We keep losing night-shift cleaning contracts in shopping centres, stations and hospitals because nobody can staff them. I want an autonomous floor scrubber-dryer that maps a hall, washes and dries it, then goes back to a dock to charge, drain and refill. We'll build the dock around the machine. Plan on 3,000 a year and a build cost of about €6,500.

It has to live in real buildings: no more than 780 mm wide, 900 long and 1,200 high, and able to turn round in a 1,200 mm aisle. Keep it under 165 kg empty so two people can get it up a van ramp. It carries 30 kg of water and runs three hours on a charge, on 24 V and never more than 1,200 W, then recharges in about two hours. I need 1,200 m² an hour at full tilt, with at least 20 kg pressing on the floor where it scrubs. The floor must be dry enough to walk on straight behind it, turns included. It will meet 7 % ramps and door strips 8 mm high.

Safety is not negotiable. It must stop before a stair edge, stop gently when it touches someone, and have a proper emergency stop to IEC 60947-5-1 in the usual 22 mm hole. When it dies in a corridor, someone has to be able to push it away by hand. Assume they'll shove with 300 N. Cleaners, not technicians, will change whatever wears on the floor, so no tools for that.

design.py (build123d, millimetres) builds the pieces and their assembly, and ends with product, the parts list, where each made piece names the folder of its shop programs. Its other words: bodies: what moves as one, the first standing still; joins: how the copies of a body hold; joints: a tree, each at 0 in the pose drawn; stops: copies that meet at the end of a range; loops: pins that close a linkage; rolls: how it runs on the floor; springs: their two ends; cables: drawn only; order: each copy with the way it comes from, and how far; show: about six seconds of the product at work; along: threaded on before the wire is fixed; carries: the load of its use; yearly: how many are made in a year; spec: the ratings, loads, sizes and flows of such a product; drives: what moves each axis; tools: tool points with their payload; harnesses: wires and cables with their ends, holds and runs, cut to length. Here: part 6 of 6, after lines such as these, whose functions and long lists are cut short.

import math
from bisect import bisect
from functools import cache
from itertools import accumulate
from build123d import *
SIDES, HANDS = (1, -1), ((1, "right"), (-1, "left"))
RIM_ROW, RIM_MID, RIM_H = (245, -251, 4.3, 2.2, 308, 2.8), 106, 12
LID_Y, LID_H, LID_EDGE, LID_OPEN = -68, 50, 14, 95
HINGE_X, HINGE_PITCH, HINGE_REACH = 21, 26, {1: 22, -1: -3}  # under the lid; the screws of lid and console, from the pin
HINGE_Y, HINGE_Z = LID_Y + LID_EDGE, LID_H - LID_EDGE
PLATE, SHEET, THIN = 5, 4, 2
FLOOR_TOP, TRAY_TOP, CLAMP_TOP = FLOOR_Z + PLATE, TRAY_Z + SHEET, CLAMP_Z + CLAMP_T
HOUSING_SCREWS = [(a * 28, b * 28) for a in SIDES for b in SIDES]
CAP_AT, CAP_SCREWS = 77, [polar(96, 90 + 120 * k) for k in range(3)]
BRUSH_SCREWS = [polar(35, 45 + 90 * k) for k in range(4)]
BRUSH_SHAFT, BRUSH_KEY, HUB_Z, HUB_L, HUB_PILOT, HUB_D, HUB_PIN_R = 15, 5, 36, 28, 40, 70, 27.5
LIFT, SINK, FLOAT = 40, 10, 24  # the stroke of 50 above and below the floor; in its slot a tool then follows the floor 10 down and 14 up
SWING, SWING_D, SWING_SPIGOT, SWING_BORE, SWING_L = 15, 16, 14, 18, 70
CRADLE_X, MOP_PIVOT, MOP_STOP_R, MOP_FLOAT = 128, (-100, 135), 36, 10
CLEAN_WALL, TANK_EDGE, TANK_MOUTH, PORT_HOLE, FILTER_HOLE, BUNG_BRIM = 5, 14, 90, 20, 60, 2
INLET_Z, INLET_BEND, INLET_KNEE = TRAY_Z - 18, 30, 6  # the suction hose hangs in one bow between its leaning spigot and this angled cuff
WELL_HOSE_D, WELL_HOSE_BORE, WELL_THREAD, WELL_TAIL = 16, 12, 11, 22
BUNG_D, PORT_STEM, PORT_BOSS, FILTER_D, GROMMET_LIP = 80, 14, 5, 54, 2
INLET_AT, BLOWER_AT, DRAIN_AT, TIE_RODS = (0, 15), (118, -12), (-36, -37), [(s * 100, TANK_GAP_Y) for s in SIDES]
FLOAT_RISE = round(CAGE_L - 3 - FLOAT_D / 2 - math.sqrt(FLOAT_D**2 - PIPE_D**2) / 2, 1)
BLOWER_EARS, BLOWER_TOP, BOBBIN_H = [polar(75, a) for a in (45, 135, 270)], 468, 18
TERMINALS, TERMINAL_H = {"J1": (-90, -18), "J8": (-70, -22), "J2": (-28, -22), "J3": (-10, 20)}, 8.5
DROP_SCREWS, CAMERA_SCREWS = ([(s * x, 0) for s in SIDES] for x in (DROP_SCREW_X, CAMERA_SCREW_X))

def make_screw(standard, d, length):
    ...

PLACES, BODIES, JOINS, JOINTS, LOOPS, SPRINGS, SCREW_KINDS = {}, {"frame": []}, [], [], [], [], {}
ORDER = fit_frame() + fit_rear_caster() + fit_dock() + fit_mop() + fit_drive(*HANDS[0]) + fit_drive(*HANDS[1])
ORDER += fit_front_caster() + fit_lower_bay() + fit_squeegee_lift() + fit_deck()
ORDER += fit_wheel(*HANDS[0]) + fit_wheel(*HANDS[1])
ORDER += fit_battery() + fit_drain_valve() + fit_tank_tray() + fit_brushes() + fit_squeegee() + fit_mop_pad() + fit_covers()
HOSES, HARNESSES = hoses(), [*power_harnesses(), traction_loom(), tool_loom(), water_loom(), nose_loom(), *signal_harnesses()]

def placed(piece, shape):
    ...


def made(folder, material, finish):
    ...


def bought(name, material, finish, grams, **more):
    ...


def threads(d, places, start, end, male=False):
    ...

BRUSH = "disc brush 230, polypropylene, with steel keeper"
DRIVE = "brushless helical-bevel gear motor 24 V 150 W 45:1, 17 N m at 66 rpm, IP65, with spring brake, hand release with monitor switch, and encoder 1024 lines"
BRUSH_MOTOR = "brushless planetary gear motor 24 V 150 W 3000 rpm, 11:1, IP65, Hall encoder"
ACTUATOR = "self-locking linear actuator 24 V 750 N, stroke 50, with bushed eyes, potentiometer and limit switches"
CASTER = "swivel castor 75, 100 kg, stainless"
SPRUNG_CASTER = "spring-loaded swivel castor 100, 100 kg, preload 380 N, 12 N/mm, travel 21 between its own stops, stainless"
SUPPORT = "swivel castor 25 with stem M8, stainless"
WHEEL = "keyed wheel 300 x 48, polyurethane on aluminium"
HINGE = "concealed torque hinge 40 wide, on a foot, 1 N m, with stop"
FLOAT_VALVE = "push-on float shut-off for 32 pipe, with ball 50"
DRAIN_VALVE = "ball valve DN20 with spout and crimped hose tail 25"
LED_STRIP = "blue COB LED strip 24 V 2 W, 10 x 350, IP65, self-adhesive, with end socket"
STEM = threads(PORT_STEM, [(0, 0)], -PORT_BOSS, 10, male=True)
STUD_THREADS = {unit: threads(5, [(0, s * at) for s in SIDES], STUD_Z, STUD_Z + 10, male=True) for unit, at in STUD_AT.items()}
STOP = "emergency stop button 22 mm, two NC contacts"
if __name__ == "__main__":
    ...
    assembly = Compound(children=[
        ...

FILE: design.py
        *placed("Cap screw M6x25, thread lock", make_screw("ISO4762", 6, 25)),  # Cap screw M6x25, thread lock
        *placed("Cap screw M8x50, thread lock", make_screw("ISO4762", 8, 50)),  # Cap screw M8x50, thread lock
        *placed("Tapping screw 4.2x13", make_screw("TAPPING", 4.2, 13)),  # Tapping screw 4.2x13
    ])

product = {
    "name": "Autonomous floor scrubbing robot",
    "yearly": 3000,
    "pieces": {
        "Tail cover": made("tail_cover", "ABS", "#1b1b1e plastic"),
        "Right tail lens": made("right_tail_lens", "PC", "#2a7bff plastic"),
        "Left tail lens": made("left_tail_lens", "PC", "#2a7bff plastic"),
        "Front cover": made("front_cover", "ABS", "#f4f4f0 plastic"),
        "Hood": made("hood", "ABS", "#f4f4f0 plastic"),
        "Face window": made("face_window", "PC", "#101218 plastic"),
        "Brow window": made("brow_window", "PC", "#101218 plastic"),
        "Rear window": made("rear_window", "PC", "#101218 plastic"),
        "Front bumper": made("front_bumper", "foam", "#2a2a2c plastic"),
        "Console": made("console", "ABS", "#3a3c42 plastic"),
        "Lid": made("lid", "ABS", "#3a3c42 plastic"),
        "Docking door": made("docking_door", "ABS V0", "#1b1b1e plastic"),
        "Door gasket": made("door_gasket", "foam", "black rubber"),
        "Contact strip": made("contact_strip", "copper", "copper"),
        "Right handle socket": made("right_handle_socket", "rubber EPDM", "#1b1b1e rubber"),
        "Left handle socket": made("left_handle_socket", "rubber EPDM", "#1b1b1e rubber"),
        "Handle": made("handle", "mild steel S235", "#6d6e70 paint"),
        "Handle tang": made("handle_tang", "mild steel S235", "#6d6e70 paint"),
        "Hub cap": made("hub_cap", "ABS", "#8b8d92 plastic"),
        "Floor plate": made("floor_plate", "mild steel S235", "black paint"),
        "Right side plate": made("right_side_plate", "mild steel S235", "black paint"),
        "Left side plate": made("left_side_plate", "mild steel S235", "black paint"),
        "Bulkhead": made("bulkhead", "mild steel S235", "black paint"),
        "Front wall": made("front_wall", "mild steel S235", "black paint"),
        "Mast plate": made("mast_plate", "mild steel S235", "black paint"),
        "Guide bridge": made("guide_bridge", "mild steel S235", "black paint"),
        "Nose bracket": made("nose_bracket", "mild steel S235", "black paint"),
        "Nose beam": made("nose_beam", "mild steel S235", "black paint"),
        "Sensor bracket": made("sensor_bracket", "mild steel S235", "black paint"),
        "Floor sensor bracket": made("floor_sensor_bracket", "mild steel S235", "black paint"),
        "Tail cradle": made("tail_cradle", "mild steel S235", "black paint"),
        "Dock bracket": made("dock_bracket", "mild steel S235", "black paint"),
        "Exhaust stub": made("exhaust_stub", "mild steel S235", "black paint"),
        "Canister hoop": made("canister_hoop", "mild steel S235", "black paint"),
        "Tank tray": made("tank_tray", "mild steel S235", "black paint"),
        "Handle post": made("handle_post", "mild steel S235", "black paint"),
        "Handle lug": made("handle_lug", "mild steel S235", "black paint"),
        "Camera post": made("camera_post", "mild steel S235", "black paint"),
        "Right wheel guard": made("right_wheel_guard", "mild steel S235", "black paint"),
        "Left wheel guard": made("left_wheel_guard", "mild steel S235", "black paint"),
        "Mop bracket": made("mop_bracket", "mild steel S235", "black paint"),
        "Deck plate": made("deck_plate", "mild steel S235", "black paint"),
        "Pressure plate": made("pressure_plate", "mild steel S235", "black paint"),
        "Deck cheek": made("deck_cheek", "mild steel S235", "black paint"),
        "Deck lug": made("deck_lug", "mild steel S235", "black paint"),
        "Swing block": made("swing_block", "mild steel S235", "black paint"),
        "Swing cheek": made("swing_cheek", "mild steel S235", "black paint"),
        "Nose web": made("nose_web", "mild steel S235", "black paint"),
        "Stop plate": made("stop_plate", "mild steel S235", "black paint"),
        "Post gusset": made("post_gusset", "mild steel S235", "black paint"),
        "Battery strap": made("battery_strap", "mild steel S235", "zinc steel"),
        "Lift link": made("lift_link", "stainless steel 304", "stainless steel"),
        "Squeegee arm": made("squeegee_arm", "stainless steel 304", "stainless steel"),
        "Squeegee yoke": made("squeegee_yoke", "stainless steel 304", "stainless steel"),
        "Hose spigot": made("hose_spigot", "stainless steel 304", "stainless steel"),
        "Swing pin": made("swing_pin", "stainless steel 304", "stainless steel"),
        "Tank clamp": made("tank_clamp", "mild steel S235", "black paint"),
        "Electronics box": made("electronics_box", "aluminium 5052-H32", "aluminium"),
        "Electronics cover": made("electronics_cover", "PC V0", "clear"),
        "Light rail": made("light_rail", "aluminium 5052-H32", "aluminium"),
        "Mop plate": made("mop_plate", "mild steel S235", "black paint"),
        "Bearing housing": made("bearing_housing", "aluminium 6061-T6", "aluminium"),
        "Wheel shaft": made("wheel_shaft", "stainless steel 303", "stainless steel"),
        "Brush hub": made("brush_hub", "aluminium 6061-T6", "aluminium"),
        "Brush shroud": made("brush_shroud", "PP", "#1b1b1e plastic"),
        "Squeegee bar": made("squeegee_bar", "PA6-GF30", "black plastic"),
        "Throat seal": made("throat_seal", "foam", "black rubber"),
        "Knob cushion": made("knob_cushion", "foam", "black rubber"),
        "Rear blade": made("rear_blade", "rubber NR", "black rubber"),
        "Front blade": made("front_blade", "rubber NR", "black rubber"),
        "Rear blade strap": made("rear_blade_strap", "stainless steel 304", "stainless steel"),
        "Front blade strap": made("front_blade_strap", "stainless steel 304", "stainless steel"),
        "Dirty water tank": made("dirty_water_tank", "HDPE", "#70757c plastic"),
        "Clean water tank": made("clean_water_tank", "HDPE", "#cfe0ea plastic"),
        "Tank cap": made("tank_cap", "PP", "#e8c21a plastic"),
        "Tank lid": made("tank_lid", "PP", "#e8c21a plastic"),
        "Tank gasket": made("tank_gasket", "foam", "black rubber"),
        "Well collar": made("well_collar", "foam", "#2a2a2c plastic"),
        "Inlet pipe": made("inlet_pipe", "HDPE", "grey plastic"),
        "Standpipe": made("standpipe", "HDPE", "grey plastic"),
        "Drain stub": made("drain_stub", "HDPE", "grey plastic"),
        "Blower gasket": made("blower_gasket", "foam", "black rubber"),
        "Fan gasket": made("fan_gasket", "foam", "black rubber"),
        "Sound sleeve": made("sound_sleeve", "foam", "dark grey plastic"),
        "Control board": made("control_board", "FR4", "green plastic"),
        "Power board": made("power_board", "FR4", "green plastic"),
        "Drive gearmotor": bought(DRIVE, "aluminium", "dark grey paint", 5600, threads=threads(6, HOUSING_SCREWS, -5, -20)),
        "Drive output": bought(DRIVE, "steel", "steel", 350),
        "Brake lever": bought(DRIVE, "steel", "#e0281e paint", 110),
        "Brake switch": bought(DRIVE, "PA6", "black plastic", 25),
        "Bearing outer ring": {"bought": "BEARING 6204"},
        "Bearing inner ring": {"bought": "BEARING 6204"},
        "Shaft seal": bought("lip seal 28 x 47 x 7", "rubber NBR", "black rubber", 14),
        "Circlip": bought("crescent circlip for 20 shaft", "stainless spring steel 301", "steel", 2),
        "Axle key": bought("parallel key DIN 6885 A 6 x 6 x 18", "stainless steel", "steel", 5),
        "Brush key": bought("parallel key DIN 6885 A 5 x 5 x 18", "stainless steel", "steel", 3),
        "Wheel rim": bought(WHEEL, "aluminium", "dark grey paint", 1500, threads=threads(5, CAP_SCREWS, CAP_AT, 66)),
        "Tyre": bought(WHEEL, "polyurethane", "#4a4a4c plastic", 1200),
        "Axle washer": bought("shaft end washer 8.4 x 32 x 3", "stainless steel", "steel", 18),
        "Caster plate": bought(CASTER, "stainless steel", "steel", 160),
        "Caster fork": bought(CASTER, "stainless steel", "steel", 165),
        "Caster wheel": bought(CASTER, "polyurethane", "grey plastic", 170),
        "Sprung caster plate": bought(SPRUNG_CASTER, "stainless steel", "steel", 250),
        "Sprung caster fork": bought(SPRUNG_CASTER, "stainless steel", "steel", 320),
        "Sprung caster rocker": bought(SPRUNG_CASTER, "stainless steel", "steel", 240),
        "Sprung caster wheel": bought(SPRUNG_CASTER, "polyurethane", "grey plastic", 310),
        "Caster spring": bought(SPRUNG_CASTER, "stainless spring steel 301", "steel", 210),
        "Brush gearmotor": bought(BRUSH_MOTOR, "aluminium", "black paint", 3900, threads=threads(6, BRUSH_SCREWS, 0, 14)),
        "Brush spindle": bought(BRUSH_MOTOR, "stainless steel", "steel", 160, threads=threads(6, [(0, 0)], HUB_Z + 1, HUB_Z + 17)),
        "Drive pin": bought("grooved pin ISO 8740 8 x 20", "stainless steel", "steel", 8),
        "Brush magnet": bought("ferrite pot magnet 32 x 7 with bore, 70 N", "steel", "zinc steel", 34),
        "Disc brush": bought(BRUSH, "PP", "#d8d8d0 plastic", 850),
        "Brush keeper": bought(BRUSH, "steel", "zinc steel", 13),
        "Water nozzle": bought("hose nozzle M8", "acetal (POM)", "white plastic", 3, threads=threads(8, [(0, 0)], 0, -10, male=True)),
        "Link bush": bought("flanged polymer bush 10 x 12 x 6", "acetal (POM)", "#d9c98a plastic", 1),
        "Swing bush": bought("flanged polymer bush 16 x 18 x 17", "acetal (POM)", "#d9c98a plastic", 2),
        "Short pin": bought("grooved clevis pin 10 x 15", "stainless steel", "steel", 13),
        "Actuator pin": bought("grooved clevis pin 10 x 45", "stainless steel", "steel", 31),
        "Long pin": bought("grooved clevis pin 10 x 57", "stainless steel", "steel", 39),
        "Pin clip": {"bought": "DIN6799 8"},
        "Swing clip": {"bought": "DIN6799 12"},
        "Actuator case": bought(ACTUATOR, "aluminium", "aluminium", 850),
        "Actuator rod": bought(ACTUATOR, "steel", "steel", 200),
        "Swing guide": bought("spacer 8.2 x 25 x 40", "acetal (POM)", "white plastic", 25),
        "Blower mount": bought("rubber mount 15 x 18, M5 stud and nut", "rubber NR", "black rubber", 9, threads=threads(5, [(0, 0)], 0, -SHEET, male=True) + threads(5, [(0, 0)], BOBBIN_H, BOBBIN_H - 8)),
        "Blade bolt": bought("cup square bolt DIN 603 M5 x 30", "stainless steel", "steel", 6, threads=threads(5, [(0, 0)], -14, -30, male=True)),
        "Blade nut": bought("knurled nut DIN 467 M5", "stainless steel", "blackened steel", 10, threads=threads(5, [(0, 0)], 0, 5)),
        "Support stem": bought(SUPPORT, "stainless steel", "steel", 18, threads=threads(8, [(0, 0)], 37, 60, male=True)),
        "Support fork": bought(SUPPORT, "stainless steel", "steel", 18),
        "Support wheel": bought(SUPPORT, "PA6", "grey plastic", 6),
        "Threaded insert": {"bought": "INSERT M8x8"},
        "Support nut": bought("knurled nut DIN 467 M8", "stainless steel", "blackened steel", 33, threads=threads(8, [(0, 0)], 0, 8)),
        "Support spacer": bought("spacer 8.4 x 13 x 5", "stainless steel", "steel", 3),
        "Squeegee knob": bought("star knob 40, M8 x 25", "PA6", "black plastic", 34, threads=threads(8, [(0, 0)], 0, -25, male=True)),
        "Knob sleeve": bought("sleeve 8 x 14 x 17, 80 Shore A", "rubber NBR", "black rubber", 2),
        "Mop knob": bought("star knob 32, M5 x 9", "PA6", "black plastic", 16, threads=threads(5, [(0, 0)], 0, -9, male=True)),
        "Mop pad": bought("microfibre pocket mop 550 x 120", "fabric", "#2f7fc1 plastic", 160),
        "Inlet bag": bought("mesh filter bag 60 x 62 with elastic collar", "TPE", "white plastic", 20),
        "Inlet elbow": bought("push-on rubber elbow 32", "rubber EPDM", "black rubber", 40),
        "Float cage": bought(FLOAT_VALVE, "PP", "#e8c21a plastic", 70),
        "Float ball": bought(FLOAT_VALVE, "PP", "white plastic", 25),
        "Tank boss": bought("spin-weld boss M14 x 1.5", "HDPE", "white plastic", 3, threads=threads(PORT_STEM, [(0, 0)], PORT_BOSS, -CLEAN_WALL)),
        "Tank elbow": bought("swivel elbow M14 x 1.5 with O-ring, strainer and push-in port 10", "PP", "black plastic", 14, threads=STEM),
        "Level sensor": bought("level probe 300, M14 x 1.5 with O-ring, resistive", "PP", "black plastic", 70, threads=STEM),
        "Filter cartridge": bought("filter cartridge 60 x 200, 50 micron, with head", "PP", "#3f76b8 plastic", 330),
        "Tie rod": {"bought": "ROD M8x375"},
        "Tie rod nut": {"bought": "ISO7040 M8"},
        "Blower": bought("brushless bypass vacuum blower 24 V 280 W, 18 kPa, with ducted discharge", "aluminium", "aluminium", 2100),
        "Pump": bought("diaphragm pump 24 V 20 W with suppression", "PP", "black plastic", 560),
        "Solenoid valve": bought("solenoid valve 24 V 5 W with manifold", "PA6", "white plastic", 190),
        "Detergent canister": bought("sealed canister 2.5 L with dip tube, fill and vent ports and level switch", "HDPE", "white plastic", 220),
        "Dock port": bought("self-closing bulkhead hose fitting M16 x 1", "acetal (POM)", "black plastic", 12, threads=threads(16, [(0, 0)], 0, -10, male=True)),
        "Drain elbow": bought("elbow cuff 32, moulded onto a drain hose 25 x 31", "rubber EPDM", "black rubber", 45),
        "Drain valve": bought(DRAIN_VALVE, "PP", "black plastic", 80),
        "Drain lever": bought(DRAIN_VALVE, "PP", "black plastic", 20),
        "Hose holder": bought("spring tool clip 25", "stainless spring steel 301", "steel", 6, flexible=True),
        "Well drain": bought("flush drain fitting M16 x 1 with barbed hose tail 12", "PA6", "black plastic", 4, threads=threads(16, [(0, 0)], 0, -WELL_THREAD, male=True)),
        "Lower air tube": bought("bumper air tube 10 x 6 with stem and two end plugs", "rubber EPDM", "black rubber", 25),
        "Upper air tube": bought("bumper air tube 10 x 6 with stem and two end plugs", "rubber EPDM", "black rubber", 25),
        "Air switch": bought("two-channel air pressure switch with barbs 4", "PA6", "grey plastic", 70),
        "Battery": bought("LiFePO4 battery 24 V 60 Ah with BMS protection, thermistor, CAN, switched charge port and remote switch input", "steel", "#27486e paint", 16000),

        "Main fuse": bought("MIDI fuse 60 A in stud holder", "PA6", "black plastic", 70, threads=STUD_THREADS["Main fuse"]),
        "Charge fuse": bought("MIDI fuse 50 A in stud holder", "PA6", "black plastic", 70, threads=STUD_THREADS["Main fuse"]),
        "Contactor": bought("contactor 100 A, coil 24 V 4 W", "PA6", "black plastic", 380, threads=STUD_THREADS["Contactor"]),
        "Traction driver": bought("two-channel brushless servo driver 24 V 2 x 15 A, CAN, with brake outputs and two enable inputs", "aluminium", "black paint", 480),
        "Tool driver": bought("three-channel brushless driver 24 V 3 x 15 A, CAN", "aluminium", "black paint", 480),
        "Navigation computer": bought("fanless computer 24 V 35 W with IMU, 4G and Wi-Fi", "aluminium", "aluminium", 1000),
        "Lidar": bought("2D lidar 25 m, 24 V 4 W, Ethernet", "PC", "#20344f plastic", 250),
        "Depth camera": bought("stereo depth camera 90 x 25 x 25, USB", "aluminium", "aluminium", 75, threads=threads(3, CAMERA_SCREWS, 0, 7)),
        "Drop sensor": bought("infrared drop sensor 24 V, range 200, NPN output", "PC", "black plastic", 30, threads=threads(3, DROP_SCREWS, 0, 7)),
        "Floor sensor": bought("laser time-of-flight drop sensor 24 V 1 W, range 1500, NPN output, closed while it sees the floor", "PC", "black plastic", 30),
        "Touch screen": bought("touch screen 7 inch, USB-C, with bonding gasket", "glass", "#9aa0a8 plastic", 330),
        "Stop button": bought(STOP, "PA6", "#e0281e plastic", 55, threads=threads(22, [(0, 0)], 0, -38, male=True)),
        "Panel nut": bought("lock ring M22 x 1", "PA6", "black plastic", 3, threads=threads(22, [(0, 0)], 0, 6)),
        "Hinge base": bought(HINGE, "zinc", "black paint", 75, threads=threads(4, [(s * HINGE_PITCH / 2, HINGE_REACH[-1]) for s in SIDES], RIM_H - HINGE_Z, RIM_H - HINGE_Z + 5)),
        "Hinge leaf": bought(HINGE, "zinc", "black paint", 16),
        "Well nut": bought("well nut M5 x 14", "rubber EPDM", "black rubber", 3, threads=threads(5, [(0, 0)], 1, -14)),
        "Contact stud": bought("flanged stud ISO 13918 PT M5 x 16", "brass", "brass", 3, threads=threads(5, [(0, 0)], 0, -15.2, male=True)),
        "Stud spacer": bought("spacer 7 x 11 x 3", "copper", "copper", 1.5),
        "Stud washer": bought("washer DIN 9021 5.3 x 15 x 1.2", "brass", "brass", 1.5),
        "Strip nut": {"bought": "ISO7040 M5"},
        "Contact nut": {"bought": "ISO7040 M5"},
        "Spring washer": bought("conical spring washer DIN 6796 5.3 x 11 x 1.2", "spring steel", "zinc steel", 0.7),
        "Power terminal": bought("solder-in screw terminal M5, 85 A", "brass", "zinc steel", 6, threads=threads(5, [(0, 0)], TERMINAL_H, 1)),
        "Clinch nut": {"bought": "CLINCH M6"},
        "Small clinch nut": {"bought": "CLINCH M4"},
        "Standoff": {"bought": "STANDOFF M3x8"},
        "Tie mount": bought("self-adhesive cable tie mount 20 x 20", "PA6", "white plastic", 1),
        "Port grommet": bought("grommet 14 in 20", "rubber EPDM", "black rubber", 2),
        "Tube grommet": bought("grommet 10 in 20", "rubber EPDM", "black rubber", 2),
        "Hose grommet": bought("grommet 16 in 20", "rubber EPDM", "black rubber", 2),
        "Cable grommet": bought("cable grommet 16 in 20, for 2 sheet", "rubber EPDM", "black rubber", 1),
        "Peg grommet": bought("grommet 7 in 10", "rubber EPDM", "black rubber", 1),
        "Mouth seal": bought("edge seal with lip, ring 90", "rubber EPDM", "black rubber", 9),
        "Lid seal": bought("edge seal with lip, ring 200", "rubber EPDM", "black rubber", 20),
        "Filter seal": bought("grommet 54 in 60", "rubber EPDM", "black rubber", 8),
        "Dock port nut": bought("lock ring M16 x 1", "PA6", "black plastic", 1, threads=threads(16, [(0, 0)], 0, 4)),
        "Cover washer": bought("washer DIN 7349 4.3 x 12 x 1.6", "stainless steel", "steel", 1),
        "Battery pad": bought("self-adhesive foam strip 30 x 3", "foam", "black rubber", 4),
        "Rail pad": bought("self-adhesive foam pad 20 x 20 x 12", "foam", "black rubber", 1),
        "Seam seal": bought("self-adhesive sponge L-section 5 x 8, from the roll", "rubber EPDM", "black rubber", 25),
        "Seat seal": bought("self-adhesive closed-cell foam strip 13 x 8", "foam", "black rubber", 4),
        "Grip ring": bought("rubber ring 37 x 41 x 4", "rubber EPDM", "black rubber", 1),
        "Lock nut": {"bought": "ISO7040 M6"},
        "Tray shim": bought("slotted shim 22 for M5, 0.5 to 2.5 thick to suit", "stainless steel", "steel", 4),
        "Hose cuff": bought("push-on hose cuff 32", "rubber EPDM", "black rubber", 10),
        "Angled cuff": bought("push-on hose cuff 32, angled 30 degrees", "rubber EPDM", "black rubber", 17),
        "Hose clip": bought("worm-drive hose clip 40 x 9", "stainless steel", "steel", 8),
        "Tank breather": bought("breather plug with stem 14", "PP", "black plastic", 4),
        "Detergent filler": bought("filler cup 50 with cap and push-in port 10", "PP", "white plastic", 22),
        "Dosing pump": bought("peristaltic dosing pump 24 V 5 W with suppression", "PP", "black plastic", 320),
        "Key switch": bought("key switch 22 mm, one NO contact", "PA6", "black plastic", 45, threads=threads(22, [(0, 0)], 0, -38, male=True)),
        "Beeper": bought("panel buzzer 22 mm, 24 V 0.5 W, 85 dB, IP65", "PA6", "black plastic", 25, threads=threads(22, [(0, 0)], 0, -42, male=True)),
        "Cooling fan": bought("axial fan 80 x 25, 24 V 2 W, 65 m3/h, IP55", "PBT-GF30", "black plastic", 85),
        "Right light strip": bought(LED_STRIP + ", right", "silicone", "white plastic", 14),
        "Left light strip": bought(LED_STRIP + ", left", "silicone", "white plastic", 14),
        **{name: {"bought": kind, "finish": "zinc steel"} for name, kind in SCREW_KINDS.items()},
    },
    "bodies": BODIES,
    "joins": JOINS,
    "joints": JOINTS,
    "loops": LOOPS,
    "springs": SPRINGS,
    "stops": [
        {"joint": "lid", "at": 0, "between": ["Lid-1", "Console-1"]},
        {"joint": "lid", "at": LID_OPEN, "between": ["Hinge leaf-1", "Hinge base-1"]},
        {"joint": "squeegee swing", "at": SWING, "between": ["Squeegee arm-1", "Swing guide-1"]},
        {"joint": "squeegee swing", "at": -SWING, "between": ["Squeegee arm-1", "Swing guide-2"]},
        {"joint": "mop float", "at": MOP_FLOAT, "between": ["Mop bracket-1", "Cap screw M5x8, thread lock-1"]},
        *({"joint": "float", "at": at, "between": ["Float ball-1", "Float cage-1"]} for at in (0, FLOAT_RISE)),
    ],
    "drives": [
        *({"joint": side + " wheel", "by": [f"Drive gearmotor-{k}", f"Drive output-{k}"], "rated": 17, "peak": 35, "speed": 380, "brake": True} for k, side in ((1, "right"), (2, "left"))),
        *({"joint": side + " brush", "by": [f"Brush gearmotor-{k}", f"Brush spindle-{k}"], "rated": 4, "peak": 9, "speed": 1620} for k, side in ((1, "right"), (2, "left"))),
        *({"joint": name + " lift", "by": [f"Actuator case-{k}", f"Actuator rod-{k}"], "rated": 750, "peak": 900, "speed": 10, "brake": True} for k, name in ((1, "squeegee"), (2, "deck"))),
    ],
    "tools": [{"on": "Clean water tank-1", "at": [0, 200, TRAY_TOP + CLEAN_WALL], "payload_kg": 30}],
    "rolls": {"along": [0, 1, 0], "wheels": [["right wheel", "Tyre-1"], ["left wheel", "Tyre-2"], ["front caster wheel", "Caster wheel-1"], ["rear caster wheel", "Sprung caster wheel-1"]]},
    "carries": [{"on": ["Tank tray-1"], "newtons": 300}],
    # Rails, all from the 24 V 60 Ah battery through the 60 A main fuse:
    #   DRIVE 24 V 42 A, behind the contactor: F1 20 A to the traction driver, F2 30 A to the tool driver,
    #     F3 7.5 A to the control board's outputs (actuators, pumps, valve).
    #   BAT 24 V 2.3 A, on while the key switch wakes the battery (key lead): F4 2 A to the control board's logic, lidar, floor sensors,
    #     lights, beeper, fan and the contactor's coil (3.3 V is made there), F5 3 A to the computer.
    # Traction driver: both wheel motors with their brakes, Hall sensors and encoders, and the two rear drop sensors (traction loom).
    #   The two brake switches feed its two enable inputs: a released brake or a broken lead takes the torque off both wheels.
    #   It ramps at 0.4 m/s2 and reverses at 0.3 m/s, with deck and squeegee lifted. Downhill, and while it maps a hall, it keeps to 0.7 m/s. It takes at most 430 W.
    # Tool driver: both brush motors with their Hall sensors, and the blower (tool loom), which it throttles to 90 W. It takes at most 576 W.
    # Control board: both actuators with their potentiometers, four pumps, valve, level probes and the detergent's level switch
    #   (water loom; each pump's switch limits its current and shuts off when hot); bumper switches, the two floor sensors and
    #   the lidar's supply (nose loom); both light strips (light loom); the beeper for start, reversing and faults, and the fan,
    #   which runs while the key is on (beeper and fan loom); CAN to computer, drivers and battery (CAN loom).
    # Computer: lidar and lower camera (nose loom); upper camera, rear camera and screen on leads of their own.
    # Stop button: one NC contact in each lead of the contactor's coil (stop loom); without DRIVE every motor stops,
    #   and brakes and water valve close. A lever on each wheel motor then lifts its brake by hand.
    # The docking strips go through a 50 A fuse to the battery's charge port (door lead, charge lead). Its management switches the port
    #   on only while it finds the charger's voltage there, and reports that and the state of charge over CAN.
    "cables": HOSES,
    "harnesses": HARNESSES,
    "order": ORDER,
    "show": [
        {"move": {"deck lift": LIFT, "squeegee lift": LIFT, "lid": 70}, "seconds": 1.2},
        {"move": {"deck lift": 0, "squeegee lift": 0, "lid": 0}, "seconds": 1.2},
        {"move": {"roll": 350, "right brush": 1440, "left brush": 1440, "squeegee swing": 10}, "seconds": 2, "steady": True},
        {"move": {"roll": 700, "right brush": 2880, "left brush": 2880, "squeegee swing": -10}, "seconds": 2, "steady": True},
    ],
    "spec": {
        "size": [700, 810, 1070], "grams": 148000, "volts": 24, "watts": 1200, "run_hours": 3,
        "flows": [{"of": "air", "bar": -0.18, "in": [*INLET_AT, INLET_Z + 5], "out": [*BLOWER_AT, TRAY_TOP], "bore": 16}],
    },
}
